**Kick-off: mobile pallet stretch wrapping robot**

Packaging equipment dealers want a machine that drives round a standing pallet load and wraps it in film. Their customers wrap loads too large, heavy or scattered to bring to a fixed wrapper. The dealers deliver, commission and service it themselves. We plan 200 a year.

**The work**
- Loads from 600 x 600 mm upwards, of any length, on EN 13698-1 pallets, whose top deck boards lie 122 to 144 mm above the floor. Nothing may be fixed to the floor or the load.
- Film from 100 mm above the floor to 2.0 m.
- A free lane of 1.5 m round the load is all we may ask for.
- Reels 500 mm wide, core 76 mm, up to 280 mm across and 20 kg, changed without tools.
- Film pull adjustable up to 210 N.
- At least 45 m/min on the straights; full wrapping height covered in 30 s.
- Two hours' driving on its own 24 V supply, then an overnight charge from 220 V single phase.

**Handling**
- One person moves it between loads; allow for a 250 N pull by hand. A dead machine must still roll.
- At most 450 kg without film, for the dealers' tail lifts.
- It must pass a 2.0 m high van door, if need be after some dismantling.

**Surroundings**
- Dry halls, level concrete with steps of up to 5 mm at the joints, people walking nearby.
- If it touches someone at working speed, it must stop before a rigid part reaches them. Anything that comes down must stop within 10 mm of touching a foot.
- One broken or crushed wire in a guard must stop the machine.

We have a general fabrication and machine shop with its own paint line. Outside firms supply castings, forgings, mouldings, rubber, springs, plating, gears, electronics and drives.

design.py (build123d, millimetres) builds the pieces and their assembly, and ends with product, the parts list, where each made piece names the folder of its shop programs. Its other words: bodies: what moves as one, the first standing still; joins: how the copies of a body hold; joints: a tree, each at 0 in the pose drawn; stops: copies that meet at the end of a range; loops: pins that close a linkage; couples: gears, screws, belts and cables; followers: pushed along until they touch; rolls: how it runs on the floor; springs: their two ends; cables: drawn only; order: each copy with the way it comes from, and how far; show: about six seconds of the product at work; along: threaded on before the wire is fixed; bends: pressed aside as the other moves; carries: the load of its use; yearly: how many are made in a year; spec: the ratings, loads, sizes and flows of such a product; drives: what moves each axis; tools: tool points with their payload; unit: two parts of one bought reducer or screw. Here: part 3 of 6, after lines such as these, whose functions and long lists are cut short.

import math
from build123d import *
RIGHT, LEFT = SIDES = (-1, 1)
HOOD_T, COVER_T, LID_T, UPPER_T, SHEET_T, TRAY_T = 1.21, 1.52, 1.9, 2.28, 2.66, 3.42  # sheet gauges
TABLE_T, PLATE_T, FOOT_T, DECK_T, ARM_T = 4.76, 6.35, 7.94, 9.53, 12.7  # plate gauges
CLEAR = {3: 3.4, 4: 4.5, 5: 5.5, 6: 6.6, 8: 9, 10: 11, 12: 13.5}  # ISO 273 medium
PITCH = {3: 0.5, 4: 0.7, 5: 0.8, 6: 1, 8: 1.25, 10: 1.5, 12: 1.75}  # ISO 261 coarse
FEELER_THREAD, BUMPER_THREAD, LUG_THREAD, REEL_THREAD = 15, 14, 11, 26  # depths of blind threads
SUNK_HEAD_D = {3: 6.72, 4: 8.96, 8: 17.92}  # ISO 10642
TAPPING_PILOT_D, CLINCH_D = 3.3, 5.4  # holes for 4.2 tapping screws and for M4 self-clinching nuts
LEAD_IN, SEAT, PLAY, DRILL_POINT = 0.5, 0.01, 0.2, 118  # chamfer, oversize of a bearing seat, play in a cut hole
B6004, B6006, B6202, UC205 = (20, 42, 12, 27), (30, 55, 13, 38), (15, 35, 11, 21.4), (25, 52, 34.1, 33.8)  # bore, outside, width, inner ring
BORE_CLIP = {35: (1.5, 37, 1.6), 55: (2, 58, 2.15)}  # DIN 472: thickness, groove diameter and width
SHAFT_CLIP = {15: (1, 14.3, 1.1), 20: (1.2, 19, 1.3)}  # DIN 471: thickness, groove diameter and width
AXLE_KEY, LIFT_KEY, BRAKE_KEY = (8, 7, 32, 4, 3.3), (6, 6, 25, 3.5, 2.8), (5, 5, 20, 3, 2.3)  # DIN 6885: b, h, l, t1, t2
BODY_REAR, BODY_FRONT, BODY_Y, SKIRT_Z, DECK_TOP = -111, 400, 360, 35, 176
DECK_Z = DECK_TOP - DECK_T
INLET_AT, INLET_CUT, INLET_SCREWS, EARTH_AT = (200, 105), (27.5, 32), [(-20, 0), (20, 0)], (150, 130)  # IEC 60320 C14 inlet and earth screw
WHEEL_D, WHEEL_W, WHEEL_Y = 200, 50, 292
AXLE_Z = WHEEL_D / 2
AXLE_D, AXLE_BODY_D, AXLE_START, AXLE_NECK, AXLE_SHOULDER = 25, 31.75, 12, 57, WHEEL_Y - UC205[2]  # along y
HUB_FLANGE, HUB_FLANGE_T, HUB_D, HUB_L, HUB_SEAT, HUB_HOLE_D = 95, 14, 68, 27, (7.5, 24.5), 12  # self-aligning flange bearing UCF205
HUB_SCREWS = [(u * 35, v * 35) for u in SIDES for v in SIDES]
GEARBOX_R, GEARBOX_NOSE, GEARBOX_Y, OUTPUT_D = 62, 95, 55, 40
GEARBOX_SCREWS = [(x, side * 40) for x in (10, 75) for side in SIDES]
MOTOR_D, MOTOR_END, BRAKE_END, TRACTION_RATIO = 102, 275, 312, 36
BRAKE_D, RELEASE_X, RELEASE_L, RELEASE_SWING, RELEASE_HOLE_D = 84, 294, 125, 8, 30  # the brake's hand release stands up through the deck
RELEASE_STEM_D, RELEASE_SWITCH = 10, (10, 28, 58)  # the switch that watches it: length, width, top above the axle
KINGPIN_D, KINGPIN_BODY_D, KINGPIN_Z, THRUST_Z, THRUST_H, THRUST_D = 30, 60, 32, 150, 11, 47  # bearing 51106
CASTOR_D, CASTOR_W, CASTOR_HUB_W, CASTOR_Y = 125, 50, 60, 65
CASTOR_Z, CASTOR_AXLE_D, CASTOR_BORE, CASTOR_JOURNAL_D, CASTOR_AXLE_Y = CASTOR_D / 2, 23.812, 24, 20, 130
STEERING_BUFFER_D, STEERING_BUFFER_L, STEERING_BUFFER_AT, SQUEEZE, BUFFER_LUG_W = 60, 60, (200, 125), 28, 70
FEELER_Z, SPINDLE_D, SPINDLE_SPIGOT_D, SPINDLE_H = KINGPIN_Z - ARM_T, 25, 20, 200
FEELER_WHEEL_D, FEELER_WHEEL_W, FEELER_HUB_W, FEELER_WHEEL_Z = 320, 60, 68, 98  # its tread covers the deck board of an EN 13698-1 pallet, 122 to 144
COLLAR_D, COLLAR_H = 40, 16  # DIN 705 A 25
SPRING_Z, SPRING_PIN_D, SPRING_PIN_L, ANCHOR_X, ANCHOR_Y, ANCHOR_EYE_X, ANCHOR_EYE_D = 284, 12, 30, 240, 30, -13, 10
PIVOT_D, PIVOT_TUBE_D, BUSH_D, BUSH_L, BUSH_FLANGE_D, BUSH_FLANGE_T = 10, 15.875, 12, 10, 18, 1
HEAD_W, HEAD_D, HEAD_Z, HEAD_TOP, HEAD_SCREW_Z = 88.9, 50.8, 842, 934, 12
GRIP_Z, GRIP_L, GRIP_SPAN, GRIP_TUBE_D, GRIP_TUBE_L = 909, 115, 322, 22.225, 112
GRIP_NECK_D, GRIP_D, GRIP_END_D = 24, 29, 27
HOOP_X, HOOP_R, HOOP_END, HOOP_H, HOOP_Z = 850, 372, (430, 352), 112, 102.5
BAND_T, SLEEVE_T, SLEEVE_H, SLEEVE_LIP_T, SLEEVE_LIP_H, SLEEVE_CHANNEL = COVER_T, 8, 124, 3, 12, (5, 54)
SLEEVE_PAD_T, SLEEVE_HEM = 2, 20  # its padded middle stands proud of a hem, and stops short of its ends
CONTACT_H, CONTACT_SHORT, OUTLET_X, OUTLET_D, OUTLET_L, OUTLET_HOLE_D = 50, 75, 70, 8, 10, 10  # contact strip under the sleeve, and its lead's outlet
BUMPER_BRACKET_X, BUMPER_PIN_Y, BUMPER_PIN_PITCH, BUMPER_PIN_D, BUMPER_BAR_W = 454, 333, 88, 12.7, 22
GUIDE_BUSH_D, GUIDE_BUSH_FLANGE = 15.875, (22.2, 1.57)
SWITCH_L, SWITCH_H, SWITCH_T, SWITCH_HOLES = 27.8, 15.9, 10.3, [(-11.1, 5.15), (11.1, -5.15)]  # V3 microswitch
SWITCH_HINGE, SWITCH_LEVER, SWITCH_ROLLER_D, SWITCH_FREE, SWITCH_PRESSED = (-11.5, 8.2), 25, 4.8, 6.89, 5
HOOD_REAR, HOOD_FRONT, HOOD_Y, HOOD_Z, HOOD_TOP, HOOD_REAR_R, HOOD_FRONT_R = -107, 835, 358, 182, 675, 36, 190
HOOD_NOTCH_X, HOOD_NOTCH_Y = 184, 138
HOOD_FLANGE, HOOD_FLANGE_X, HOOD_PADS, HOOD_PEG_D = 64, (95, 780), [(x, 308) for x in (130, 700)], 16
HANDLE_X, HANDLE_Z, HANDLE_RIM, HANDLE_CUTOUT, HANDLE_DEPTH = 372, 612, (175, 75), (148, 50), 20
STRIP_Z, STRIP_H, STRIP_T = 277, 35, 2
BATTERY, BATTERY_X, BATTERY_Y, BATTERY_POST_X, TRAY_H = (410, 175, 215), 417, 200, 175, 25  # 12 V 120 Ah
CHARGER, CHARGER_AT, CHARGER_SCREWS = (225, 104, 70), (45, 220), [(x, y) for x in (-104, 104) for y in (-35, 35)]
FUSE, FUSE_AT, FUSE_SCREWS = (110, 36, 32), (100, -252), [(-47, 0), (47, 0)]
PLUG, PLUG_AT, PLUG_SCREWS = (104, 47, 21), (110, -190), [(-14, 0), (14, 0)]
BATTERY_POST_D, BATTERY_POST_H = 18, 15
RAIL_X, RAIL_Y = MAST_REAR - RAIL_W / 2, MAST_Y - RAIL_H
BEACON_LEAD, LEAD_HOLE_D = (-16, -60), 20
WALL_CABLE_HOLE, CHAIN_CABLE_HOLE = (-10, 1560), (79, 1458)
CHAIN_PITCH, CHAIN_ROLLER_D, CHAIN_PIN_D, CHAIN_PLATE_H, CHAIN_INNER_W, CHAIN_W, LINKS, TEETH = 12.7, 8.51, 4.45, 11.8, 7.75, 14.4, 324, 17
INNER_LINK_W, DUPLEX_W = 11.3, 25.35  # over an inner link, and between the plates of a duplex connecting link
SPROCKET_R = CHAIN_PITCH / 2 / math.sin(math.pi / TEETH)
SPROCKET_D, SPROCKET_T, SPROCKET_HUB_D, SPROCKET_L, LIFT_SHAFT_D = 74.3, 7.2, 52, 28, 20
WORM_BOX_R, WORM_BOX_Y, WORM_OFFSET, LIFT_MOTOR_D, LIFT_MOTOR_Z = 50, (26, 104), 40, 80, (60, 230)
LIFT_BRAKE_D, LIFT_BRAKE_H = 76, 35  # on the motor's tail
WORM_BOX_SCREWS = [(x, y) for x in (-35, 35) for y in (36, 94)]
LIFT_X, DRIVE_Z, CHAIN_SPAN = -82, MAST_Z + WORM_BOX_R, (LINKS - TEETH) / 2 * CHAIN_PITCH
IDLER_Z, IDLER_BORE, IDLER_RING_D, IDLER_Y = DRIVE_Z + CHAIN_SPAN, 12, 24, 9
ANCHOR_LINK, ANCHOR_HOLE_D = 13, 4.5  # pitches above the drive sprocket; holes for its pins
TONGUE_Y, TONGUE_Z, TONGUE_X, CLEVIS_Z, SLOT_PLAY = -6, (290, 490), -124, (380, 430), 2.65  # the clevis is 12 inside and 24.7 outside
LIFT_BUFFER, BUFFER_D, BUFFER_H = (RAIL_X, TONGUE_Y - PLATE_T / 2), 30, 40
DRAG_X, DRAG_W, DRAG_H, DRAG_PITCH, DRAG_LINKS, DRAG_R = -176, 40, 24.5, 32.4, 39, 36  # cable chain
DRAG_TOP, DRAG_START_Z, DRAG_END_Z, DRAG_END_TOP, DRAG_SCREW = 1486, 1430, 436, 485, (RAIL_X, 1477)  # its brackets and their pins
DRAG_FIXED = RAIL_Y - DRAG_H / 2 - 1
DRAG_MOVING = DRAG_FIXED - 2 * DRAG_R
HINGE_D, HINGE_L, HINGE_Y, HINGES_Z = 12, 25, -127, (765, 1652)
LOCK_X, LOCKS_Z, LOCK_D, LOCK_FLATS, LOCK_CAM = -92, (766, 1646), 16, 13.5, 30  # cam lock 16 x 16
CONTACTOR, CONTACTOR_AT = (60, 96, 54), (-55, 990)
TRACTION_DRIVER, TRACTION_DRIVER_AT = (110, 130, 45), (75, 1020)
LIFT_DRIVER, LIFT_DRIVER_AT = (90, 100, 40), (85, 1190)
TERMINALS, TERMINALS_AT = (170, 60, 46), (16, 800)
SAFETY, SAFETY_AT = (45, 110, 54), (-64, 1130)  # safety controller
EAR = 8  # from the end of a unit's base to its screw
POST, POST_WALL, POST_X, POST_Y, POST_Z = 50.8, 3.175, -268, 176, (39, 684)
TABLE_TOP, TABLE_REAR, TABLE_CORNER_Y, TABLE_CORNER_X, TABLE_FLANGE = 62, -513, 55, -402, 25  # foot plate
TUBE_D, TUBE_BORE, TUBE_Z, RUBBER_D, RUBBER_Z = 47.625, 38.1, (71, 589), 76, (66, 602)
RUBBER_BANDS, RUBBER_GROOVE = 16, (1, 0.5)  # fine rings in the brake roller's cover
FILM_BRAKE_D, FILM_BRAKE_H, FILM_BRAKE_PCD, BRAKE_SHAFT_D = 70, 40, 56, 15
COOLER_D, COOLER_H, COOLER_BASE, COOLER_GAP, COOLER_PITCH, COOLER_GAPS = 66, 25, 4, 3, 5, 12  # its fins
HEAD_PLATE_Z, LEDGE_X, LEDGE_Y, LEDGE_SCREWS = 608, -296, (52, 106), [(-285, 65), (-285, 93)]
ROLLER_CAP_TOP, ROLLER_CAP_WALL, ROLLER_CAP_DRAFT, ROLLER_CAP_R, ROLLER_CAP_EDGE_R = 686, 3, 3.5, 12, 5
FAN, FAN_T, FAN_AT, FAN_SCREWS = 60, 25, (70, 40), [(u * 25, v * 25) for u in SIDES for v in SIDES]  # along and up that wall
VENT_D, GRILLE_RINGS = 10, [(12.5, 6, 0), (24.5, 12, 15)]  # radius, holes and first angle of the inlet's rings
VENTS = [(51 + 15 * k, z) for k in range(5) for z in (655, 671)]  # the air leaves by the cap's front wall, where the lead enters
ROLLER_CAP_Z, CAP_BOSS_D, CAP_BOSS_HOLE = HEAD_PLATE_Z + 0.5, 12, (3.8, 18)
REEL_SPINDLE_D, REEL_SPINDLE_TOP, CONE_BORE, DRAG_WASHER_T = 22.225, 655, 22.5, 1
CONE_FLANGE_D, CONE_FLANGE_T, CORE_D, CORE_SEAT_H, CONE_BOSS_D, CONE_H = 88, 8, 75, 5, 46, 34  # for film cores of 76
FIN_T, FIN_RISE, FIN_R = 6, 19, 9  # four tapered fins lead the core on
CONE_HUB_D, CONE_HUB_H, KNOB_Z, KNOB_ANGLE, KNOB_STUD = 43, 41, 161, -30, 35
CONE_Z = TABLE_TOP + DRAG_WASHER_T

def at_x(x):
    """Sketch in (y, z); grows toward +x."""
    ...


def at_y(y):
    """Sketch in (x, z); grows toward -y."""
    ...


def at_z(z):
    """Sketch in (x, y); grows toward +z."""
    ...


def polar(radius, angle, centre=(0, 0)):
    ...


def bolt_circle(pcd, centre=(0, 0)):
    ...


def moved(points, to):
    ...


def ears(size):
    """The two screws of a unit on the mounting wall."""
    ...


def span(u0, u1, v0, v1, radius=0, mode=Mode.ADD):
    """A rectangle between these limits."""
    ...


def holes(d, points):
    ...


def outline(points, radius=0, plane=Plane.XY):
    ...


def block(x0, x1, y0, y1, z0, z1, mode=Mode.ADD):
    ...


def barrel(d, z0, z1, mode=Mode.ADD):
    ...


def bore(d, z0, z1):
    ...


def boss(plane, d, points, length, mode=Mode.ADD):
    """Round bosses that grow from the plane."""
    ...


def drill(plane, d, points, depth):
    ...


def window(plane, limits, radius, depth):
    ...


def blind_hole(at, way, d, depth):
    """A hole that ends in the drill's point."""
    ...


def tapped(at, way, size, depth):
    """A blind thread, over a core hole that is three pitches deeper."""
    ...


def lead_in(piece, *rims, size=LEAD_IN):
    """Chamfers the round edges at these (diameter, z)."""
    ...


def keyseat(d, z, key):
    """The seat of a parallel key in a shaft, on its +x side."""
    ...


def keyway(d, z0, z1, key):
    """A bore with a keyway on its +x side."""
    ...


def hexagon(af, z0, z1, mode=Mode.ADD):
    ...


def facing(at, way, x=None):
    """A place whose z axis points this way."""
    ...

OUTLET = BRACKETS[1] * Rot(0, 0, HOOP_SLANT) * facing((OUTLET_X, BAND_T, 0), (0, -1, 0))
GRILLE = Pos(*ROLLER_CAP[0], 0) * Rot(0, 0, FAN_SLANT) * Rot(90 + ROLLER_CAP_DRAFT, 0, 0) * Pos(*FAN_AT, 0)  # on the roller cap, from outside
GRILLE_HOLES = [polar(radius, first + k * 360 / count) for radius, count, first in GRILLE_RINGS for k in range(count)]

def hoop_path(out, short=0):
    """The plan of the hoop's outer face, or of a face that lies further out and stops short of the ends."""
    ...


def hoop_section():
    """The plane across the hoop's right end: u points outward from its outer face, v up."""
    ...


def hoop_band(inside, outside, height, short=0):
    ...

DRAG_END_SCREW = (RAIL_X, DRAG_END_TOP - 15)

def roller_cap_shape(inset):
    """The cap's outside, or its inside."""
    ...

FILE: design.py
def make_roller_cap():
    with BuildPart() as cap:
        add(roller_cap_shape(0))
        add(roller_cap_shape(ROLLER_CAP_WALL), mode=Mode.SUBTRACT)
        drill(at_x(POST_X), VENT_D, moved(VENTS, (0, -ROLLER_CAP_Z)), -12)
        drill(Plane(GRILLE).offset(-1), VENT_D, GRILLE_HOLES, ROLLER_CAP_WALL + 2)
        with Locations(*[GRILLE * facing((u, v, 0), DOWN) for u, v in FAN_SCREWS]):
            CounterSinkHole(CLEAR[4] / 2, SUNK_HEAD_D[4] / 2, ROLLER_CAP_WALL + 1, 90)
    return cap.part


def make_cap_boss():
    with BuildPart() as post:
        barrel(CAP_BOSS_D, 0, ROLLER_CAP_TOP - ROLLER_CAP_WALL - HEAD_PLATE_Z - PLATE_T)
        blind_hole((0, 0, 0), (0, 0, 1), *CAP_BOSS_HOLE)
    return post.part


def make_reel_spindle():
    length = REEL_SPINDLE_TOP - TABLE_TOP
    with BuildPart() as spindle:
        barrel(REEL_SPINDLE_D, 0, length)
        lead_in(spindle, (REEL_SPINDLE_D, length), size=3)
        lead_in(spindle, (REEL_SPINDLE_D, 0))
        tapped((0, 0, 0), (0, 0, 1), 12, REEL_THREAD)
    return spindle.part


def taper(d0, d1, z):
    with Locations((0, 0, z)):
        Cone(d0 / 2, d1 / 2, FIN_RISE, align=(Align.CENTER, Align.CENTER, Align.MIN))


def cut_fins(z0, z1):
    """Takes a cone's taper and seat away down to its boss, but for four fins."""
    with BuildSketch(at_z(z0)) as gaps:
        Circle(CONE_FLANGE_D / 2 + 2)
        Circle(CONE_BOSS_D / 2, mode=Mode.SUBTRACT)
        for angle in (0, 90):
            Rectangle(2 * CONE_FLANGE_D, FIN_T, rotation=angle, mode=Mode.SUBTRACT)
        fillet([v for v in gaps.vertices() if math.hypot(v.X, v.Y) < CORE_D / 2], FIN_R)
    extrude(gaps.sketch, z1 - z0, dir=(0, 0, 1), mode=Mode.SUBTRACT)


def make_lower_cone(finned=True):
    step = CONE_FLANGE_T + CORE_SEAT_H
    with BuildPart() as cone:
        barrel(CONE_FLANGE_D, 0, CONE_FLANGE_T)
        barrel(CORE_D, CONE_FLANGE_T, step)
        taper(CORE_D, CONE_BOSS_D, step)
        barrel(CONE_BOSS_D, step, CONE_H)
        bore(CONE_BORE, 0, CONE_H)
        lead_in(cone, (CONE_FLANGE_D, 0), (CONE_FLANGE_D, CONE_FLANGE_T), (CONE_BOSS_D, CONE_H), (CONE_BORE, 0), (CONE_BORE, CONE_H), size=1)
        if finned:
            cut_fins(CONE_FLANGE_T, CONE_H)
    return cone.part


def make_upper_cone(finned=True):
    step = CONE_H - CORE_SEAT_H
    flange, top = CONE_H + CONE_FLANGE_T, CONE_H + CONE_HUB_H
    with BuildPart() as cone:
        barrel(CONE_BOSS_D, 0, step)
        taper(CONE_BOSS_D, CORE_D, step - FIN_RISE)
        barrel(CORE_D, step, CONE_H)
        barrel(CONE_FLANGE_D, CONE_H, flange)
        barrel(CONE_HUB_D, flange, top)
        bore(CONE_BORE, 0, top)
        lead_in(cone, (CONE_FLANGE_D, flange), (CONE_BOSS_D, 0), (CONE_HUB_D, top), (CONE_BORE, 0), (CONE_BORE, top), size=1)
        drill(at_x(0), 5, [(0, KNOB_Z - CONE_Z - CONE_H)], CONE_HUB_D)
        if finned:
            cut_fins(0, CONE_H)
    return cone.part


# ---- Bought: screws, rings, keys and bearings
CAP_HEAD = {3: (5.5, 3, 2.5), 4: (7, 4, 3), 5: (8.5, 5, 4), 6: (10, 6, 5), 8: (13, 8, 6), 10: (16, 10, 8), 12: (18, 12, 10)}  # ISO 4762: across, high, key
BUTTON_HEAD = {3: (5.7, 1.65, 2), 4: (7.6, 2.2, 2.5), 5: (9.5, 2.75, 3), 6: (10.5, 3.3, 4), 8: (14, 4.4, 5)}  # ISO 7380
HEX_HEAD = {8: (13, 5.3), 10: (16, 6.4), 12: (18, 7.5)}  # ISO 4017
NUTS = {4: (7, 3.2), 5: (8, 4.7), 8: (13, 6.8), 12: (18, 10.8)}  # ISO 4032: across flats, high
NYLOC_H, THIN_NUT_6 = {4: 5, 5: 6.2, 8: 9.2, 12: 14.4}, (10, 3)  # ISO 7040, ISO 4035
PAN_HEAD = {4.2: (8, 3.5), 4.8: (9.1, 4)}  # tapping screws
LOCK_WASHER, WASHER_6, WASHER_8, CLAMP_WASHER = (18.1, 10.2, 2.2), (17, 6.4, 3), (24, 8.4, 2), (23, 8.4, 4)  # DIN 127, DIN 7349, ISO 7093, DIN 6340


def make_cap_screw(size, length):
    d, height, key = CAP_HEAD[size]
    with BuildPart() as screw:
        barrel(d, 0, height)
        barrel(size, -length, 0)
        hexagon(key, height * 0.4, height, Mode.SUBTRACT)
    return screw.part


def make_button_screw(size, length):
    d, height, key = BUTTON_HEAD[size]
    with BuildPart() as screw:
        with BuildSketch(Plane.XZ):
            with BuildLine():
                Polyline((key * 0.65, height), (0, height), (0, -length), (size / 2, -length), (size / 2, 0), (d / 2, 0), (d / 2, height * 0.15))
                RadiusArc((key * 0.65, height), (d / 2, height * 0.15), d * 0.6)
            make_face()
        revolve(axis=Axis.Z)
        hexagon(key, height * 0.35, height, Mode.SUBTRACT)
    return screw.part


def make_hex_bolt(size, length):
    af, height = HEX_HEAD[size]
    with BuildPart() as bolt:
        hexagon(af, 0, height)
        barrel(size, -length, 0)
    return bolt.part


def make_sunk_screw(size, length):
    height = (SUNK_HEAD_D[size] - size) / 2
    with BuildPart() as screw:
        Cone(size / 2, SUNK_HEAD_D[size] / 2, height, align=(Align.CENTER, Align.CENTER, Align.MAX))
        barrel(size, -length, -height)
        hexagon(BUTTON_HEAD[size][2], -0.6 * height, 0, Mode.SUBTRACT)
    return screw.part


def make_set_screw(size, length):
    with BuildPart() as screw:
        barrel(size, -length, 0)
        lead_in(screw, (size, -length), size=0.6)
        hexagon(size / 2, -3, 0, Mode.SUBTRACT)
    return screw.part


def make_tapping_screw(size, length):
    d, height = PAN_HEAD[size]
    with BuildPart() as screw:
        barrel(d, 0, height)
        lead_in(screw, (d, height), size=1.5)
        barrel(size, -length, 0)
    return screw.part


def make_shoulder_screw():
    with BuildPart() as screw:
        barrel(18, SPRING_PIN_L, SPRING_PIN_L + 9)
        barrel(SPRING_PIN_D, 0, SPRING_PIN_L)
        barrel(10, -16, 0)
        hexagon(6, SPRING_PIN_L + 4, SPRING_PIN_L + 9, Mode.SUBTRACT)
    return screw.part


def make_nut(size, af, height):
    with BuildPart() as nut:
        hexagon(af, 0, height)
        bore(size, 0, height)
    return nut.part


def make_nyloc(size):
    af, height = NUTS[size]
    with BuildPart() as nut:
        hexagon(af, 0, height)
        barrel(0.94 * af, height, NYLOC_H[size])
        bore(size, 0, NYLOC_H[size])
    return nut.part


def make_clinch_nut():
    with BuildPart() as nut:
        barrel(7.9, 0, 2)
        barrel(CLINCH_D, -0.9, 0)
        bore(4, -0.9, 2)
    return nut.part


def make_ring(outside, inside, height):
    with BuildPart() as ring:
        barrel(outside, 0, height)
        bore(inside, 0, height)
    return ring.part


def make_rod(length):
    with BuildPart() as rod:
        barrel(8, -length, 0)
    return rod.part


def make_standoff(size, af, length, stud):
    undercut = 1.5 * PITCH[size]
    with BuildPart() as post:
        barrel(1.18 * af, 0, length)
        chamfer(post.edges().filter_by(GeomType.CIRCLE), 0.08 * af)
        with BuildSketch():
            RegularPolygon(af / 2, 6, major_radius=False, rotation=30)
        extrude(amount=length, mode=Mode.INTERSECT)
        bore(size, length - 2 * size, length)
        barrel(size - 1.3 * PITCH[size], -undercut, 0)
        barrel(size, -stud, -undercut)
        lead_in(post, (size, -stud), size=0.6 * PITCH[size])
    return post.part


def make_key(key):
    with BuildPart() as bar:
        with BuildSketch():
            SlotOverall(key[2], key[0])
        extrude(amount=key[1])
        chamfer(bar.edges().group_by(Axis.Z)[0] + bar.edges().group_by(Axis.Z)[-1], 0.3)
    return bar.part


def make_shaft_circlip(shaft):
    t, groove, _ = SHAFT_CLIP[shaft]
    with BuildPart() as ring:
        with BuildSketch():
            with Locations((0, 0.5)):
                Circle(groove / 2 + 2)
            span(-5.5, 5.5, -groove / 2 - 3, 0, 1)
            holes(groove, [(0, 0)])
            span(-1.5, 1.5, -groove, 0, mode=Mode.SUBTRACT)
        extrude(amount=t)
    return ring.part


def make_bore_circlip(seat):
    t, groove, _ = BORE_CLIP[seat]
    outer, lug = groove / 2, round(seat / 10 + 1.5)
    with BuildPart() as ring:
        with BuildSketch():
            Circle(outer)
            holes(groove - 1.1 * lug, [(0, -lug / 7)])
            span(-1.3 * lug, 1.3 * lug, 2 - outer, lug - outer, 1)
            span(-lug / 2, lug / 2, -outer, 0, mode=Mode.SUBTRACT)
        extrude(amount=t)
    return ring.part


def make_e_clip():
    with BuildPart() as clip:
        with BuildSketch():
            Circle(8)
            holes(8, [(0, 0)])
            span(0, 8, -3.3, 3.3, mode=Mode.SUBTRACT)
        extrude(amount=1)
    return clip.part


def make_inner_ring(bearing):
    return make_ring(bearing[3], bearing[0], bearing[2])

def make_outer_ring(bearing):
    return make_ring(bearing[1], bearing[3] + 0.1, bearing[2])


def make_axle_housing():
    """The cast flange of a UCF205. Its wide holes and its ball seat let it settle where the shaft lies."""
    with BuildPart() as housing:
        with BuildSketch():
            RectangleRounded(HUB_FLANGE, HUB_FLANGE, 12)
            holes(HUB_HOLE_D, HUB_SCREWS)
        extrude(amount=HUB_FLANGE_T)
        barrel(HUB_D, 0, HUB_L)
        lead_in(housing, (HUB_D, HUB_L), size=2)
        bore(UC205[1] - 3, 0, HUB_L)
        bore(UC205[1], *HUB_SEAT)  # the ball seat is drawn as a cylinder
    return housing.part


THRUST_BALL_D, THRUST_BALLS, THRUST_TRACK = 6.35, 17, (KINGPIN_D + THRUST_D) / 4


def make_thrust_washer(inside, outside):
    with BuildPart() as washer:
        barrel(outside, 0, (THRUST_H - 0.55 * THRUST_BALL_D) / 2)
        bore(inside, 0, THRUST_H)
        fillet(washer.edges().filter_by(GeomType.CIRCLE).group_by(Axis.Z)[0], 0.6)
        with Locations((0, 0, THRUST_H / 2 + 0.02 * THRUST_BALL_D - 0.02)):
            Torus(THRUST_TRACK, 0.52 * THRUST_BALL_D, mode=Mode.SUBTRACT)
    return washer.part


def make_thrust_balls():
    with BuildPart() as balls:
        Cylinder(THRUST_TRACK + 0.58 * THRUST_BALL_D, 0.35 * THRUST_BALL_D)  # cage
        Cylinder(THRUST_TRACK - 0.58 * THRUST_BALL_D, THRUST_H, mode=Mode.SUBTRACT)
        with PolarLocations(THRUST_TRACK, THRUST_BALLS):
            Sphere(THRUST_BALL_D / 2)
    return balls.part


def make_pivot_bush():
    with BuildPart() as bush:
        barrel(BUSH_FLANGE_D, 0, BUSH_FLANGE_T)
        barrel(BUSH_D, BUSH_FLANGE_T - BUSH_L, 0)
        bore(PIVOT_D + 0.04, -BUSH_L, BUSH_FLANGE_T)
    return bush.part


def make_guide_bush():
    flange_d, flange_t = GUIDE_BUSH_FLANGE
    with BuildPart() as bush:
        barrel(flange_d, 0, flange_t)
        barrel(GUIDE_BUSH_D, -PLATE_T, 0)
        bore(BUMPER_PIN_D + 0.1, -PLATE_T, flange_t)
    return bush.part


def make_set_collar():
    with BuildPart() as collar:
        barrel(COLLAR_D, 0, COLLAR_H)
        bore(SPINDLE_D, 0, COLLAR_H)
        drill(at_x(0), 8, [(0, COLLAR_H / 2)], COLLAR_D)
    return collar.part


def make_lift_buffer():
    with BuildPart() as buffer:
        barrel(BUFFER_D, 0, BUFFER_H)
        fillet(buffer.edges().sort_by(Axis.Z)[-1], 2)
        barrel(8, -9, 0)
    return buffer.part


def make_steering_buffer():
    with BuildPart() as buffer:
        barrel(STEERING_BUFFER_D, 0, STEERING_BUFFER_L)
        fillet(buffer.edges().sort_by(Axis.Z)[-1], 6)
        barrel(10, -ARM_T, 0)
    return buffer.part


def make_hood_pad():
    height = HOOD_Z - DECK_TOP
    with BuildPart() as pad:
        barrel(25, 0, height)
        with Locations((0, 0, height)):
            Cone(HOOD_PEG_D / 2, 5, 12, align=(Align.CENTER, Align.CENTER, Align.MIN))
        barrel(6, -9, 0)
    return pad.part


def make_grommet(t, hole=LEAD_HOLE_D):
    """Pushed in from +z: its tapered nose snaps out behind the panel."""
    lip, nose, flange = 0.5, 4, 2
    with BuildPart() as grommet:
        barrel(hole + 5, t, t + flange)
        fillet(grommet.edges().sort_by(Axis.Z)[-1], flange / 2)
        barrel(hole, 0, t)
        Cone(hole / 2 - 1, hole / 2 + lip, nose, align=(Align.CENTER, Align.CENTER, Align.MAX))
        bore(0.75 * hole, -nose, t + flange)
    return grommet.part


# ---- Bought: wheels
def wheel_centre(d, width, hub_d, hub_w):
    """A disc wheel's rim, web and hub."""
    barrel(d, (hub_w - width) / 2, (hub_w + width) / 2)
    bore(d - 12, 0, hub_w)
    barrel(d - 12, hub_w / 2 - 4, hub_w / 2 + 4)
    barrel(hub_d, 0, hub_w)


def make_tyre(d, rim_d, width, hub_w):
    with BuildPart() as tyre:
        barrel(d, (hub_w - width) / 2, (hub_w + width) / 2)
        fillet(tyre.edges().filter_by(GeomType.CIRCLE), 6)
        bore(rim_d, 0, hub_w)
    return tyre.part


WHEEL_RIM_D, CASTOR_RIM_D, FEELER_RIM_D = 160, 100, 270


def make_drive_wheel():
    with BuildPart() as wheel:
        wheel_centre(WHEEL_RIM_D, WHEEL_W, 56, WHEEL_W)
        keyway(AXLE_D, 0, WHEEL_W, AXLE_KEY)
    return wheel.part


def make_front_wheel():
    with BuildPart() as wheel:
        wheel_centre(CASTOR_RIM_D, CASTOR_W, 56, CASTOR_HUB_W)
        bore(CASTOR_JOURNAL_D + 0.02, 0, CASTOR_HUB_W)
    return wheel.part


def make_feeler_wheel():
    with BuildPart() as wheel:
        wheel_centre(FEELER_RIM_D, FEELER_WHEEL_W, 56, FEELER_HUB_W)
        bore(SPINDLE_D + 0.05, 0, FEELER_HUB_W)
    return wheel.part


# ---- Bought: traction unit, about the middle of the axle
ROTOR_D, ROTOR_SHAFT_D, GEARBOX_TOP, GEARBOX_THREAD = 60, 16, DECK_Z - AXLE_Z, 22


def make_traction_gearbox():
    with BuildPart() as case:
        block(-4, GEARBOX_NOSE, -GEARBOX_Y, GEARBOX_Y, -MOTOR_D / 2, GEARBOX_TOP)
        fillet(case.edges().filter_by(Axis.Z), 8)
        boss(at_y(GEARBOX_Y - 10), 2 * GEARBOX_R, [(0, 0)], 2 * GEARBOX_Y - 20)
        boss(at_y(GEARBOX_Y), 64, [(0, 0)], 2 * GEARBOX_Y)
        drill(at_y(GEARBOX_Y), OUTPUT_D + 0.1, [(0, 0)], 2 * GEARBOX_Y)
        drill(at_x(0), ROTOR_SHAFT_D + 0.1, [(0, 0)], GEARBOX_NOSE)
        drill(at_z(GEARBOX_TOP), 10, GEARBOX_SCREWS, -GEARBOX_THREAD)
    return case.part


def make_traction_output():
    with BuildPart() as output:
        barrel(OUTPUT_D, 0.5, GEARBOX_Y)
        keyway(AXLE_D, AXLE_START - 2, GEARBOX_Y, AXLE_KEY)
    return output.part


def make_traction_stator():
    with BuildPart() as stator:
        boss(at_x(GEARBOX_NOSE), MOTOR_D, [(0, 0)], MOTOR_END - GEARBOX_NOSE)
        block(MOTOR_END - 90, MOTOR_END - 30, -MOTOR_D / 2 - 14, -MOTOR_D / 3, -22, 22)  # terminal box
        drill(at_x(GEARBOX_NOSE + 18), ROTOR_D + 1, [(0, 0)], MOTOR_END - GEARBOX_NOSE - 36)
        drill(at_x(GEARBOX_NOSE), ROTOR_SHAFT_D + 0.1, [(0, 0)], MOTOR_END - GEARBOX_NOSE)
    return stator.part


def make_traction_rotor():
    with BuildPart() as rotor:
        boss(at_x(OUTPUT_D / 2 + 0.5), ROTOR_SHAFT_D, [(0, 0)], BRAKE_END - OUTPUT_D)
        boss(at_x(GEARBOX_NOSE + 18.2), ROTOR_D, [(0, 0)], MOTOR_END - GEARBOX_NOSE - 36.4)
    return rotor.part


def make_parking_brake():
    with BuildPart() as brake:
        boss(at_x(MOTOR_END), BRAKE_D, [(0, 0)], BRAKE_END - MOTOR_END)
        drill(at_x(MOTOR_END), ROTOR_SHAFT_D + 0.1, [(0, 0)], BRAKE_END - MOTOR_END - 10)
        for side in SIDES:
            drill(at_y(side * BRAKE_D / 2), 6.1, [(RELEASE_X, 0)], side * 8.1)
    return brake.part


def make_release_lever():
    """A stirrup over the brake. Pushed forward, it lifts the brake off and latches, so that the machine can be pushed."""
    inside, t, width = BRAKE_D + 3, 4, 12
    with BuildPart() as lever:
        with BuildSketch(at_x(RELEASE_X - width / 2)):
            Circle(inside / 2 + t)
            Circle(inside / 2, mode=Mode.SUBTRACT)
            span(-inside, inside, -inside, -width / 2, mode=Mode.SUBTRACT)
        extrude(amount=width)
        boss(at_z(inside / 2 + 1), RELEASE_STEM_D, [(RELEASE_X, 0)], RELEASE_L - inside / 2 - 1)
        for side in SIDES:
            boss(at_y(side * (BRAKE_D / 2 + t)), 6, [(RELEASE_X, 0)], side * (t + 8))
    return lever.part


def make_release_switch():
    """The lever holds its plunger in, and so its contact shut, only while the brake is on."""
    (length, width, top), back = RELEASE_SWITCH, MOTOR_END + 1
    with BuildPart() as switch:
        block(back, back + length, -width / 2, width / 2, BRAKE_D / 3, top)
        drill(at_x(back), BRAKE_D, [(0, 0)], length)
        boss(at_x(back), 3, [(0, top - 5)], RELEASE_X - RELEASE_STEM_D / 2 - back)
    return switch.part


# ---- Bought: lift gearmotor, about its output axis, with sprockets and chain
WORM_D, WORM_WHEEL_D, WORM_Y, WORM_THREAD, SHAFT_END, SHAFT_THREAD = 18, 60, sum(WORM_BOX_Y) / 2, 16, -3, 18
WORM, LIFT_KEY_Y = [(WORM_OFFSET, WORM_Y)], 11
SPROCKET_BACK, LIFT_BRAKE_TOP = SPROCKET_L - SPROCKET_T / 2, LIFT_MOTOR_Z[1] + LIFT_BRAKE_H


def make_worm_box():
    near, far = WORM_BOX_Y
    with BuildPart() as case:
        block(-WORM_BOX_R, WORM_OFFSET + 32, near, far, -WORM_BOX_R, LIFT_MOTOR_Z[0])
        fillet(case.edges().filter_by(Axis.Y), 5)
        drill(at_y(far - 6), LIFT_SHAFT_D + 0.1, [(0, 0)], far - near)
        drill(at_y(near + 2), 27, [(0, 0)], 2)
        drill(at_y(WORM_Y + 15.2), WORM_WHEEL_D + 3, [(0, 0)], 30.4)
        drill(at_z(-30), WORM_D + 0.1, WORM, 30 + LIFT_MOTOR_Z[0])
        drill(at_z(-WORM_BOX_R), 8, WORM_BOX_SCREWS, WORM_THREAD)
    return case.part


def make_worm_wheel():
    """With its output shaft, along y."""
    with BuildPart() as wheel:
        boss(at_y(WORM_BOX_Y[1] - 8), LIFT_SHAFT_D, [(0, 0)], WORM_BOX_Y[1] - 8 - SHAFT_END)
        boss(at_y(WORM_BOX_Y[0] + 1.8), 26, [(0, 0)], WORM_BOX_Y[0] + 1.8 - SPROCKET_BACK)
        boss(at_y(WORM_Y + 15), WORM_WHEEL_D, [(0, 0)], 30)
        drill(at_y(SHAFT_END), 8, [(0, 0)], -SHAFT_THREAD)
        with BuildSketch(at_x(LIFT_SHAFT_D / 2 - LIFT_KEY[3])):
            with Locations((LIFT_KEY_Y, 0)):
                SlotOverall(LIFT_KEY[2], LIFT_KEY[0])
        extrude(amount=LIFT_KEY[1], mode=Mode.SUBTRACT)
    return wheel.part


def make_lift_stator():
    low, high = LIFT_MOTOR_Z
    with BuildPart() as stator:
        boss(at_z(low), LIFT_MOTOR_D, WORM, high - low)
        drill(at_z(low + 15), 49, WORM, high - low - 30)
        drill(at_z(low), WORM_D + 0.1, WORM, high - low)
    return stator.part


def make_lift_rotor():
    low, high = LIFT_MOTOR_Z
    with BuildPart() as rotor:
        boss(at_z(-28), WORM_D, WORM, 27 + LIFT_BRAKE_TOP)
        boss(at_z(low + 15.2), 48, WORM, high - low - 30.4)
    return rotor.part


def make_lift_brake():
    with BuildPart() as brake:
        boss(at_z(LIFT_MOTOR_Z[1]), LIFT_BRAKE_D, WORM, LIFT_BRAKE_H)
        drill(at_z(LIFT_MOTOR_Z[1]), WORM_D + 0.1, WORM, LIFT_BRAKE_H)
    return brake.part


def make_pulse_sensor():
    with BuildPart() as sensor:
        boss(at_z(LIFT_BRAKE_TOP), 56, WORM, 18)
        boss(at_x(WORM_OFFSET), 12, [(WORM_Y, LIFT_BRAKE_TOP + 9)], 48)
    return sensor.part


def toothed_disc():
    """The rim of an 08B sprocket, with a tooth gap on +x."""
    seat = CHAIN_ROLLER_D / 2 + 0.1
    with BuildSketch(at_z(-SPROCKET_T / 2)) as rim:
        Circle(SPROCKET_D / 2)
        with PolarLocations(SPROCKET_R, TEETH):
            Circle(seat, mode=Mode.SUBTRACT)
            Polygon(polar(seat, 115), polar(seat, -115), polar(1.7 * seat, -60), polar(1.7 * seat, 60), align=None, mode=Mode.SUBTRACT)
    extrude(rim.sketch, SPROCKET_T)


def make_drive_sprocket():
    with BuildPart() as sprocket:
        toothed_disc()
        barrel(SPROCKET_HUB_D, 0, SPROCKET_BACK)
        bore(LIFT_SHAFT_D + 0.02, -SPROCKET_T, SPROCKET_L)
        block(-LIFT_SHAFT_D / 2 - LIFT_KEY[4], 0, -LIFT_KEY[0] / 2, LIFT_KEY[0] / 2, -SPROCKET_T, SPROCKET_L, Mode.SUBTRACT)
    return sprocket.part


def make_idler_sprocket():
    with BuildPart() as sprocket:
        toothed_disc()
        barrel(44, -6, 6)
        bore(IDLER_RING_D + 0.1, -6, 6)
    return sprocket.part


def make_idler_ring():
    with BuildPart() as ring:
        barrel(IDLER_RING_D, -IDLER_Y, IDLER_Y)
        for side in SIDES:
            barrel(IDLER_RING_D + 4, side * 6.1, side * IDLER_Y)
        bore(IDLER_BORE + 0.1, -IDLER_Y, IDLER_Y)
    return ring.part


def make_lift_chain():
    """A closed loop about the drive sprocket's axis; its link plates are drawn as two bands."""
    half, step = LINKS // 2, 360 / TEETH
    rollers = [(-SPROCKET_R, k * CHAIN_PITCH) for k in range(half - TEETH // 2)]
    rollers += [polar(SPROCKET_R, k * step, (0, CHAIN_SPAN)) for k in range(TEETH // 2, 0, -1)]
    rollers += [(-x, CHAIN_SPAN - z) for x, z in rollers]
    with BuildPart() as chain:
        with BuildSketch(at_y(CHAIN_W / 2), at_y(-CHAIN_INNER_W / 2)):
            with Locations((0, CHAIN_SPAN / 2)):
                SlotCenterToCenter(CHAIN_SPAN, 2 * SPROCKET_R + CHAIN_PLATE_H, rotation=90)
                SlotCenterToCenter(CHAIN_SPAN, 2 * SPROCKET_R - CHAIN_PLATE_H, rotation=90, mode=Mode.SUBTRACT)
        extrude(amount=(CHAIN_W - CHAIN_INNER_W) / 2)
        for side in SIDES:  # the rear run moves with the clevis; its outer links and pins, which start 13.1 from the anchor link's middle, are left out
            block(-SPROCKET_D, 0, side * INNER_LINK_W / 2, side * CHAIN_W, SPROCKET_D, CHAIN_SPAN, Mode.SUBTRACT)
        drill(at_y(CHAIN_W / 2), CHAIN_PIN_D + 0.05, rollers[ANCHOR_LINK:ANCHOR_LINK + 2], CHAIN_W)
        del rollers[ANCHOR_LINK:ANCHOR_LINK + 2]
        add([Solid.make_cylinder(CHAIN_ROLLER_D / 2, CHAIN_INNER_W, Plane((x, -CHAIN_INNER_W / 2, z), z_dir=(0, 1, 0))) for x, z in rollers], clean=False)
    return chain.part


LINK_PINS, LINK_T, SLIP_Y = [(0, side * CHAIN_PITCH / 2) for side in SIDES], 1.5, TONGUE_Y - PLATE_T
LINK_GROOVE_D, LINK_GROOVE_W, LINK_HEAD, LINK_CLIP_W, LINK_CLIP_T = 3.4, 1, 1.8, 9, 0.9


def link_plate(y):
    with BuildSketch(at_y(y)) as plate:
        SlotCenterToCenter(CHAIN_PITCH, CHAIN_PLATE_H, rotation=90)
    extrude(plate.sketch, LINK_T)


def make_anchor_link():
    groove = SLIP_Y - LINK_T
    with BuildPart() as link:
        link_plate(SLIP_Y + DUPLEX_W + LINK_T)
        boss(at_y(SLIP_Y + DUPLEX_W), CHAIN_PIN_D, LINK_PINS, DUPLEX_W + LINK_T)
        boss(at_y(groove), LINK_GROOVE_D, LINK_PINS, LINK_GROOVE_W)
        boss(at_y(groove - LINK_GROOVE_W), CHAIN_PIN_D, LINK_PINS, LINK_HEAD)
    return link.part


def make_slip_plate():
    with BuildPart() as plate:
        link_plate(SLIP_Y)
        drill(at_y(SLIP_Y), ANCHOR_HOLE_D, LINK_PINS, LINK_T)
    return plate.part


def make_anchor_clip():
    with BuildPart() as clip:
        with BuildSketch(at_y(SLIP_Y - LINK_T)):
            SlotCenterToCenter(CHAIN_PITCH, LINK_CLIP_W, rotation=90)
            holes(LINK_GROOVE_D, LINK_PINS)
            SlotOverall(CHAIN_PITCH - LINK_GROOVE_D - 1, CHAIN_PIN_D + PLAY, rotation=90, mode=Mode.SUBTRACT)
            span(-LINK_GROOVE_D / 3, LINK_GROOVE_D / 3, -CHAIN_PITCH, CHAIN_PITCH / 2, mode=Mode.SUBTRACT)
        extrude(amount=LINK_CLIP_T)
    return clip.part


DRAG_CHEEK, DRAG_BAR, DRAG_PIN_D, DRAG_CLEAR = 2.1, (2.5, 14.4), 8, DRAG_H / 2 + PLAY  # cheeks and crossbars of a link


def drag_cheeks(pivot, root, inner):
    """A pair of cheeks from z = root to their round end; the inner ones carry pins, the outer ones have holes for them."""
    outside = DRAG_W / 2 - inner * (DRAG_CHEEK + PLAY)
    with BuildSketch(at_x(-outside), at_x(outside - DRAG_CHEEK)) as cheeks:
        span(-DRAG_H / 2, DRAG_H / 2, pivot, root)
        with Locations((0, pivot)):
            Circle(DRAG_H / 2)
        if not inner:
            holes(DRAG_PIN_D + 0.1, [(0, pivot)])
    extrude(cheeks.sketch, DRAG_CHEEK, dir=(1, 0, 0))
    for side in SIDES[:2 * inner]:
        boss(at_x(side * outside), DRAG_PIN_D, [(0, pivot)], side * (DRAG_CHEEK + PLAY))


def drag_frame(z0, z1):
    inside, thick = DRAG_W / 2 - 2 * (DRAG_CHEEK + PLAY), DRAG_BAR[0]
    with BuildSketch(at_z(z0)) as frame:
        Rectangle(DRAG_W, DRAG_H)
        Rectangle(2 * inside, DRAG_H - 2 * thick, mode=Mode.SUBTRACT)
    extrude(frame.sketch, z1 - z0)
    return inside


def drag_foot(y, z, screw):
    """The boss for a bracket's screw, with the foot that keeps the links off the steel at y."""
    far = -math.copysign(DRAG_H / 2, y)
    boss(at_y(y), 10, [(RAIL_X - DRAG_X, z)], y - far)
    drill(at_y(y), CLEAR[screw], [(RAIL_X - DRAG_X, z)], y - far)


def make_cable_chain_link():
    with BuildPart() as link:
        inside = drag_frame(DRAG_CLEAR, DRAG_PITCH - DRAG_CLEAR)
        drag_cheeks(0, DRAG_CLEAR, inner=False)
        drag_cheeks(DRAG_PITCH, DRAG_PITCH - DRAG_CLEAR, inner=True)
        with Locations(*[(0, side * (DRAG_H - DRAG_BAR[0]) / 2, DRAG_PITCH / 2) for side in SIDES]):
            Box(2 * inside, *DRAG_BAR)
    return link.part


def make_fixed_chain_end():
    with BuildPart() as bracket:
        drag_frame(DRAG_START_Z + DRAG_CLEAR, DRAG_TOP)
        drag_cheeks(DRAG_START_Z, DRAG_START_Z + DRAG_CLEAR, inner=True)
        drag_foot(RAIL_Y - DRAG_FIXED, DRAG_SCREW[1], 4)
        drill(at_x(0), LEAD_HOLE_D - 4, [(0, CHAIN_CABLE_HOLE[1])], DRAG_W)
    return bracket.part


def make_moving_chain_end():
    with BuildPart() as bracket:
        drag_frame(DRAG_END_Z + DRAG_CLEAR, DRAG_END_TOP)
        drag_cheeks(DRAG_END_Z, DRAG_END_Z + DRAG_CLEAR, inner=False)
        drag_foot(TONGUE_Y - DRAG_MOVING, DRAG_END_SCREW[1], 5)
    return bracket.part


def drag_pins(lift):
    """The (y, z) of the cable chain's pins, down from its fixed end, round the loop and up to the carriage."""
    def on_path(s, loop):
        past = s - (DRAG_START_Z - loop)
        arc = min(max(past / DRAG_R, 0), math.pi)
        return DRAG_FIXED - DRAG_R * (1 - math.cos(arc)), loop - DRAG_R * math.sin(arc) + max(-past, past - math.pi * DRAG_R, 0)

    def pins(loop):
        found, s = [on_path(0, loop)], 0
        for _ in range(DRAG_LINKS):
            for _ in range(8):
                s += DRAG_PITCH - math.dist(found[-1], on_path(s, loop)) if s else DRAG_PITCH
            found.append(on_path(s, loop))
        return found

    loop = (DRAG_START_Z + DRAG_END_Z + lift + math.pi * DRAG_R - DRAG_LINKS * DRAG_PITCH) / 2
    for _ in range(6):
        loop += (DRAG_END_Z + lift - pins(loop)[-1][1]) / 2
    return pins(loop)


def drag_bends(lift):
    """The angle at each pin."""
    pins = drag_pins(lift)
    headings = [0] + [abs(math.degrees(math.atan2(y0 - y1, z0 - z1))) for (y0, z0), (y1, z1) in zip(pins, pins[1:])]
    return [b - a for a, b in zip(headings, headings[1:])]


# ---- Bought: film brake, from the top of the head plate
BRAKE_KEY_Z, BRAKE_THREAD = TUBE_Z[1] - HEAD_PLATE_Z - PLATE_T + 1, 10


def make_film_brake():
    with BuildPart() as field:
        barrel(FILM_BRAKE_D, 0, FILM_BRAKE_H)
        lead_in(field, (FILM_BRAKE_D, FILM_BRAKE_H), size=2)
        bore(BRAKE_SHAFT_D + 0.1, 0, 14)
        bore(45, 14, FILM_BRAKE_H - 12)
        drill(at_z(0), 5, bolt_circle(FILM_BRAKE_PCD), BRAKE_THREAD)
    return field.part


def make_brake_cooler():
    with BuildPart() as cooler:
        barrel(COOLER_D, 0, COOLER_H)
        with BuildSketch(at_z(COOLER_BASE)):
            with GridLocations(COOLER_PITCH, 0, COOLER_GAPS, 1):
                Rectangle(COOLER_GAP, 2 * COOLER_D)
        extrude(amount=COOLER_H, mode=Mode.SUBTRACT)
    return cooler.part


def make_brake_fan():
    """Its impeller is drawn in one with its frame."""
    with BuildPart() as fan:
        with BuildSketch():
            RectangleRounded(FAN, FAN, 4)
            holes(FAN - 3, [(0, 0)])
            holes(CLEAR[4], FAN_SCREWS)
        extrude(amount=FAN_T)
        barrel(0.45 * FAN, 2, FAN_T)
        with Locations((0, 0, FAN_T - 1.5)):
            for angle in (0, 90):
                Box(FAN - 2, 3, 3, rotation=(0, 0, angle))
        with Locations((0, 0, 11)):
            with PolarLocations(FAN / 3 - 1, 7):
                Box(FAN / 4, 1, 16, rotation=(35, 0, 0))
    return fan.part


def make_film_brake_rotor():
    with BuildPart() as rotor:
        barrel(44, 14.1, FILM_BRAKE_H - 12.1)
        barrel(BRAKE_SHAFT_D - 0.02, BRAKE_KEY_Z - 12, 14.1)
        keyseat(BRAKE_SHAFT_D, BRAKE_KEY_Z, BRAKE_KEY)
    return rotor.part


def make_roller_cover():
    length, (width, depth) = RUBBER_Z[1] - RUBBER_Z[0], RUBBER_GROOVE
    pitch = (length + width) / RUBBER_BANDS
    with BuildPart() as cover:
        barrel(RUBBER_D - 2 * depth, 0, length)
        with Locations(*[(0, 0, k * pitch) for k in range(RUBBER_BANDS)]):
            Cylinder(RUBBER_D / 2, pitch - width, align=(Align.CENTER, Align.CENTER, Align.MIN))
        bore(TUBE_D, 0, length)
    return cover.part


def make_star_knob():
    with BuildPart() as knob:
        with BuildSketch(at_z(8)) as star:
            Circle(12.5)
            with PolarLocations(14, 7):
                Circle(3.75, mode=Mode.SUBTRACT)
            fillet(star.vertices(), 1.5)
        extrude(amount=8)
        barrel(12, 0, 8)
        bore(5, 0, 10)
    return knob.part


def make_knob_stud():
    with BuildPart() as stud:
        barrel(5, -KNOB_STUD, 10)
    return stud.part


# ---- Bought: trim
def make_grip():
    with BuildPart() as grip:
        with BuildSketch(Plane.XZ):
            with BuildLine():
                Polyline((GRIP_END_D / 2, GRIP_L), (0, GRIP_L), (0, 0), (GRIP_NECK_D / 2, 0))
                ThreePointArc((GRIP_NECK_D / 2, 0), (GRIP_D / 2, 0.6 * GRIP_L), (GRIP_END_D / 2, GRIP_L))
            make_face()
        revolve(axis=Axis.Z)
        fillet(grip.edges().filter_by(GeomType.CIRCLE).sort_by(Axis.Z)[-1], 3)
        bore(0.97 * GRIP_TUBE_D, 0, HEAD_W / 2 + GRIP_TUBE_L - GRIP_SPAN / 2 + GRIP_L)
    return grip.part


def make_bumper_sleeve():
    inside, lip, (deep, high) = -BAND_T - SLEEVE_LIP_T, HOOP_H / 2 - SLEEVE_LIP_H, SLEEVE_CHANNEL
    with BuildPart() as profile:
        with BuildSketch(hoop_section()):
            span(inside, SLEEVE_T - SLEEVE_PAD_T, -SLEEVE_H / 2, SLEEVE_H / 2, 4)
            span(0, SLEEVE_T, -lip - 4, lip + 4, 1.9)
            span(-BAND_T, 0, -HOOP_H / 2, HOOP_H / 2, mode=Mode.SUBTRACT)
            span(0, deep, -high / 2, high / 2, mode=Mode.SUBTRACT)  # for the contact strip and the screws' heads
            span(inside, 0, -lip, lip, mode=Mode.SUBTRACT)
        sweep(path=hoop_path(0))
        with BuildSketch(hoop_section().offset(1)):
            span(SLEEVE_T - SLEEVE_PAD_T, 2 * SLEEVE_T, -SLEEVE_H / 2, SLEEVE_H / 2)
        hem = extrude(amount=-SLEEVE_HEM - 1, mode=Mode.SUBTRACT)
        mirror(hem, Plane.XZ, mode=Mode.SUBTRACT)
    return profile.part


def make_contact_strip():
    """A push anywhere on the sleeve, from any side, parts both its chains of contacts."""
    with BuildPart() as strip:
        hoop_band(0, SLEEVE_CHANNEL[0], CONTACT_H, CONTACT_SHORT)
        boss(Plane(OUTLET), OUTLET_D, [(0, 0)], OUTLET_L)
    return strip.part


def make_hood_handle():
    w, h = HANDLE_CUTOUT
    with BuildPart() as handle:
        with BuildSketch():
            RectangleRounded(*HANDLE_RIM, 6)
        extrude(amount=3)
        fillet(handle.edges().group_by(Axis.Z)[-1], 2)
        with BuildSketch():
            RectangleRounded(w - 2 * PLAY, h - 2 * PLAY, 5)
        extrude(amount=-HANDLE_DEPTH)
        window(at_z(2 - HANDLE_DEPTH), (3 - w / 2, w / 2 - 3, 2 - h / 2, h / 2 - 2), 4, HANDLE_DEPTH + 1)
        block(3 - w / 2, w / 2 - 3, h / 2 - 14, h / 2 - 2, -2, 1)  # finger lip
        for side in SIDES:  # barbs
            barb = [(side * (h / 2 - 1), -HOOD_T), (side * (h / 2 + 0.5), -HOOD_T), (side * (h / 2 - 1), -HOOD_T - 8)]
            extrude(outline(barb, plane=at_x(-w / 4)), w / 2, dir=(1, 0, 0))
    return handle.part


def make_rubbing_strip():
    rear, front, wide = HOOD_REAR - STRIP_T, HOOD_FRONT + STRIP_T, HOOD_Y + STRIP_T
    with BuildPart() as strip:
        with BuildSketch():
            span(rear, front, -wide, wide, STRIP_T)
            span(HOOD_REAR, HOOD_FRONT, -HOOD_Y, HOOD_Y, mode=Mode.SUBTRACT)
            span(rear, HOOD_NOTCH_X, -HOOD_NOTCH_Y, HOOD_NOTCH_Y, mode=Mode.SUBTRACT)
        extrude(amount=STRIP_H)
    return strip.part


def make_hinge_pin():
    """The half that is welded to the mast."""
    with BuildPart() as half:
        barrel(HINGE_D - 0.6, -HINGE_L, 0)
        extrude(outline([(-3, 2), (4, 2), (-2, 26), (-HINGE_D / 2, 26), (-HINGE_D / 2, 12)]), HINGE_L, dir=(0, 0, -1))
        barrel(6, 0, 18)
    return half.part


def make_hinge_sleeve():
    with BuildPart() as half:
        barrel(HINGE_D, 0, HINGE_L)
        bore(6.1, 0, 19)
    return half.part


def make_lock_barrel():
    with BuildPart() as body:
        barrel(LOCK_D, -LOCK_D, 0)
        Box(LOCK_D, LOCK_FLATS, 2 * LOCK_D, mode=Mode.INTERSECT)
        barrel(21, 0, 3)
        lead_in(body, (21, 3), size=1)
        bore(11.1, -LOCK_D, 3)
    return body.part


def make_lock_plug():
    cam = -LOCK_D - PLAY
    with BuildPart() as plug:
        barrel(11, cam, 3)
        block(-1.1, 1.1, -3.4, 3.4, -12, 3, Mode.SUBTRACT)
    return plug.part


def make_lock_cam():
    cam = -LOCK_D - PLAY
    with BuildPart() as tongue:
        with BuildSketch(at_z(cam - 2)):
            span(-6.5, LOCK_CAM, -6.5, 6.5, 4)
        extrude(amount=2)
        hexagon(7, cam - 5.5, cam - 2)
    return tongue.part


# ---- Bought: electrics
def make_battery():
    with BuildPart() as battery:
        Box(*BATTERY, align=(Align.CENTER, Align.CENTER, Align.MIN))
        fillet(battery.edges(), 5)
        boss(at_z(BATTERY[2]), BATTERY_POST_D, [(side * BATTERY_POST_X, 0) for side in SIDES], BATTERY_POST_H)
    return battery.part


def make_terminal_boot():
    with BuildPart() as boot:
        barrel(BATTERY_POST_D + 10, 0, BATTERY_POST_H + 8)
        fillet(boot.edges().sort_by(Axis.Z)[-1], 5)
        bore(0.97 * BATTERY_POST_D, 0, BATTERY_POST_H)
        bore(8.5, 0, BATTERY_POST_H + 8)
        drill(at_x(0), 5.5, [(0, BATTERY_POST_H - 7)], -BATTERY_POST_D)  # for the charger's lead
    return boot.part


def footed_case(size, screws, screw, foot, body):
    """A case on a mounting plate that is foot thick; body is the case's own length and width."""
    with BuildSketch() as plate:
        RectangleRounded(size[0], size[1], 3)
        holes(CLEAR[screw], screws)
    extrude(plate.sketch, foot)
    block(-body[0] / 2, body[0] / 2, -body[1] / 2, body[1] / 2, foot, size[2])


UNIT_FOOT = 3


def make_charger():
    length, width, height = CHARGER
    with BuildPart() as charger:
        footed_case(CHARGER, CHARGER_SCREWS, 5, UNIT_FOOT, (length - 36, width))
        with Locations((0, 0, height)):
            with GridLocations(0, 10, 1, 9):
                Box(length, 6, 24, mode=Mode.SUBTRACT)  # cooling fins
    return charger.part


INLET_FLANGE, INLET_LUG_D, INLET_BEHIND, INLET_PINS, BOOT_END = (31, 36, 3), 10, 24, [(-7, 3), (7, 3), (0, 7)], 52


def make_mains_inlet():
    (width, height, t), well = INLET_FLANGE, 16.5
    with BuildPart() as inlet:
        with BuildSketch():
            RectangleRounded(width, height, 2)
            with Locations(*INLET_SCREWS):
                Circle(INLET_LUG_D / 2)
            make_hull()
        extrude(amount=t)
        with BuildSketch():
            RectangleRounded(INLET_CUT[0] - 2 * PLAY, INLET_CUT[1] - 2 * PLAY, 2.3)
        extrude(amount=-INLET_BEHIND)
        extrude(outline([(-12.3, -3.3), (12.3, -3.3), (12.3, 8.3), (7.3, 13.3), (-7.3, 13.3), (-12.3, 8.3)], plane=at_z(t)), well, dir=(0, 0, -1), mode=Mode.SUBTRACT)
        window(at_z(t), (-12, 12, -14.2, -6.2), 0, -1)  # fuse drawer
        for x, y in INLET_PINS:
            block(x - 1, x + 1, y - 2, y + 2, t - well, t - 1.5)
            block(x - 0.4, x + 0.4, y - 3.15, y + 3.15, -INLET_BEHIND - 8, -INLET_BEHIND)  # tabs
        with Locations(*[(x, y, t) for x, y in INLET_SCREWS]):
            CounterSinkHole(CLEAR[3] / 2, SUNK_HEAD_D[3] / 2, t, 90)
    return inlet.part


def make_inlet_boot():
    with BuildPart() as boot:
        with BuildSketch(at_z(-TABLE_T)):
            RectangleRounded(INLET_CUT[0] + 2.5, INLET_CUT[1] + 2.5, 3.5)
        extrude(amount=TABLE_T - BOOT_END)
        with BuildSketch():
            RectangleRounded(INLET_CUT[0] - 1, INLET_CUT[1] - 1, 2)
        extrude(amount=2 - BOOT_END, mode=Mode.SUBTRACT)
    return boot.part


PALM_W, PALM_T, CRIMP_D, CRIMP_X = 8, 1.6, 4.2, (7, 14)

def make_ring_terminal():
    start, end = CRIMP_X
    with BuildPart() as lug:
        with BuildSketch():
            Circle(PALM_W / 2)
            span(0, start, -CRIMP_D / 2, CRIMP_D / 2)
            holes(4.3, [(0, 0)])
        extrude(amount=PALM_T)
        boss(at_x(start), CRIMP_D, [(0, CRIMP_D / 2)], end - start)
        drill(at_x(end), 2.6, [(0, CRIMP_D / 2)], start - end + 1)
    return lug.part


def make_main_fuse():
    with BuildPart() as holder:
        footed_case(FUSE, FUSE_SCREWS, 5, UNIT_FOOT, (FUSE[0] - 32, FUSE[1]))
    return holder.part


def make_battery_plug():
    length, width, height = PLUG
    with BuildPart() as plug:
        block(-length / 2, length / 2, -width / 2, width / 2, 0, height)
        fillet(plug.edges().filter_by(Axis.X), 3)
        drill(at_z(0), CLEAR[4], PLUG_SCREWS, height)
    return plug.part


def wall_unit(size, fins=0):
    with BuildPart() as unit:
        footed_case(size, ears(size), 4, UNIT_FOOT, (size[0], size[1] - 4 * EAR))
        if fins:
            with Locations((0, 0, size[2])):
                with GridLocations(size[0] / (fins + 1), 0, fins, 1):
                    Box(size[0] / (fins + 1) / 2, size[1], 20, mode=Mode.SUBTRACT)
    return unit.part


def make_contactor():
    return wall_unit(CONTACTOR, 2)


def make_safety_controller():
    return wall_unit(SAFETY, 1)


def make_traction_driver():
    return wall_unit(TRACTION_DRIVER, 9)


def make_lift_driver():
    return wall_unit(LIFT_DRIVER, 7)


def make_terminals():
    return wall_unit(TERMINALS, 13)


SWITCH_PIVOT, SWITCH_PLUNGER = (*SWITCH_HINGE, SWITCH_T / 2), (6.3, 10.85)


def make_switch_body():
    with BuildPart() as body:
        with BuildSketch():
            RectangleRounded(SWITCH_L, SWITCH_H, 1)
            span(SWITCH_L / 2, SWITCH_L / 2 + 8, -2, -1.5)  # terminals
            span(-9.25, -8.75, -SWITCH_H / 2 - 8, 0)
            holes(3.1, SWITCH_HOLES)
        extrude(amount=SWITCH_T)
        for z in (0, SWITCH_T - 2.4):
            block(SWITCH_HINGE[0] - 1.5, SWITCH_HINGE[0] + 1.5, SWITCH_H / 2, SWITCH_H / 2 + 1.3, z, z + 2.4)
        drill(at_z(1), 1.6, [SWITCH_HINGE], SWITCH_T - 2)
        drill(at_y(SWITCH_H / 2), 4, [(SWITCH_PLUNGER[0], SWITCH_T / 2)], 6)
    return body.part
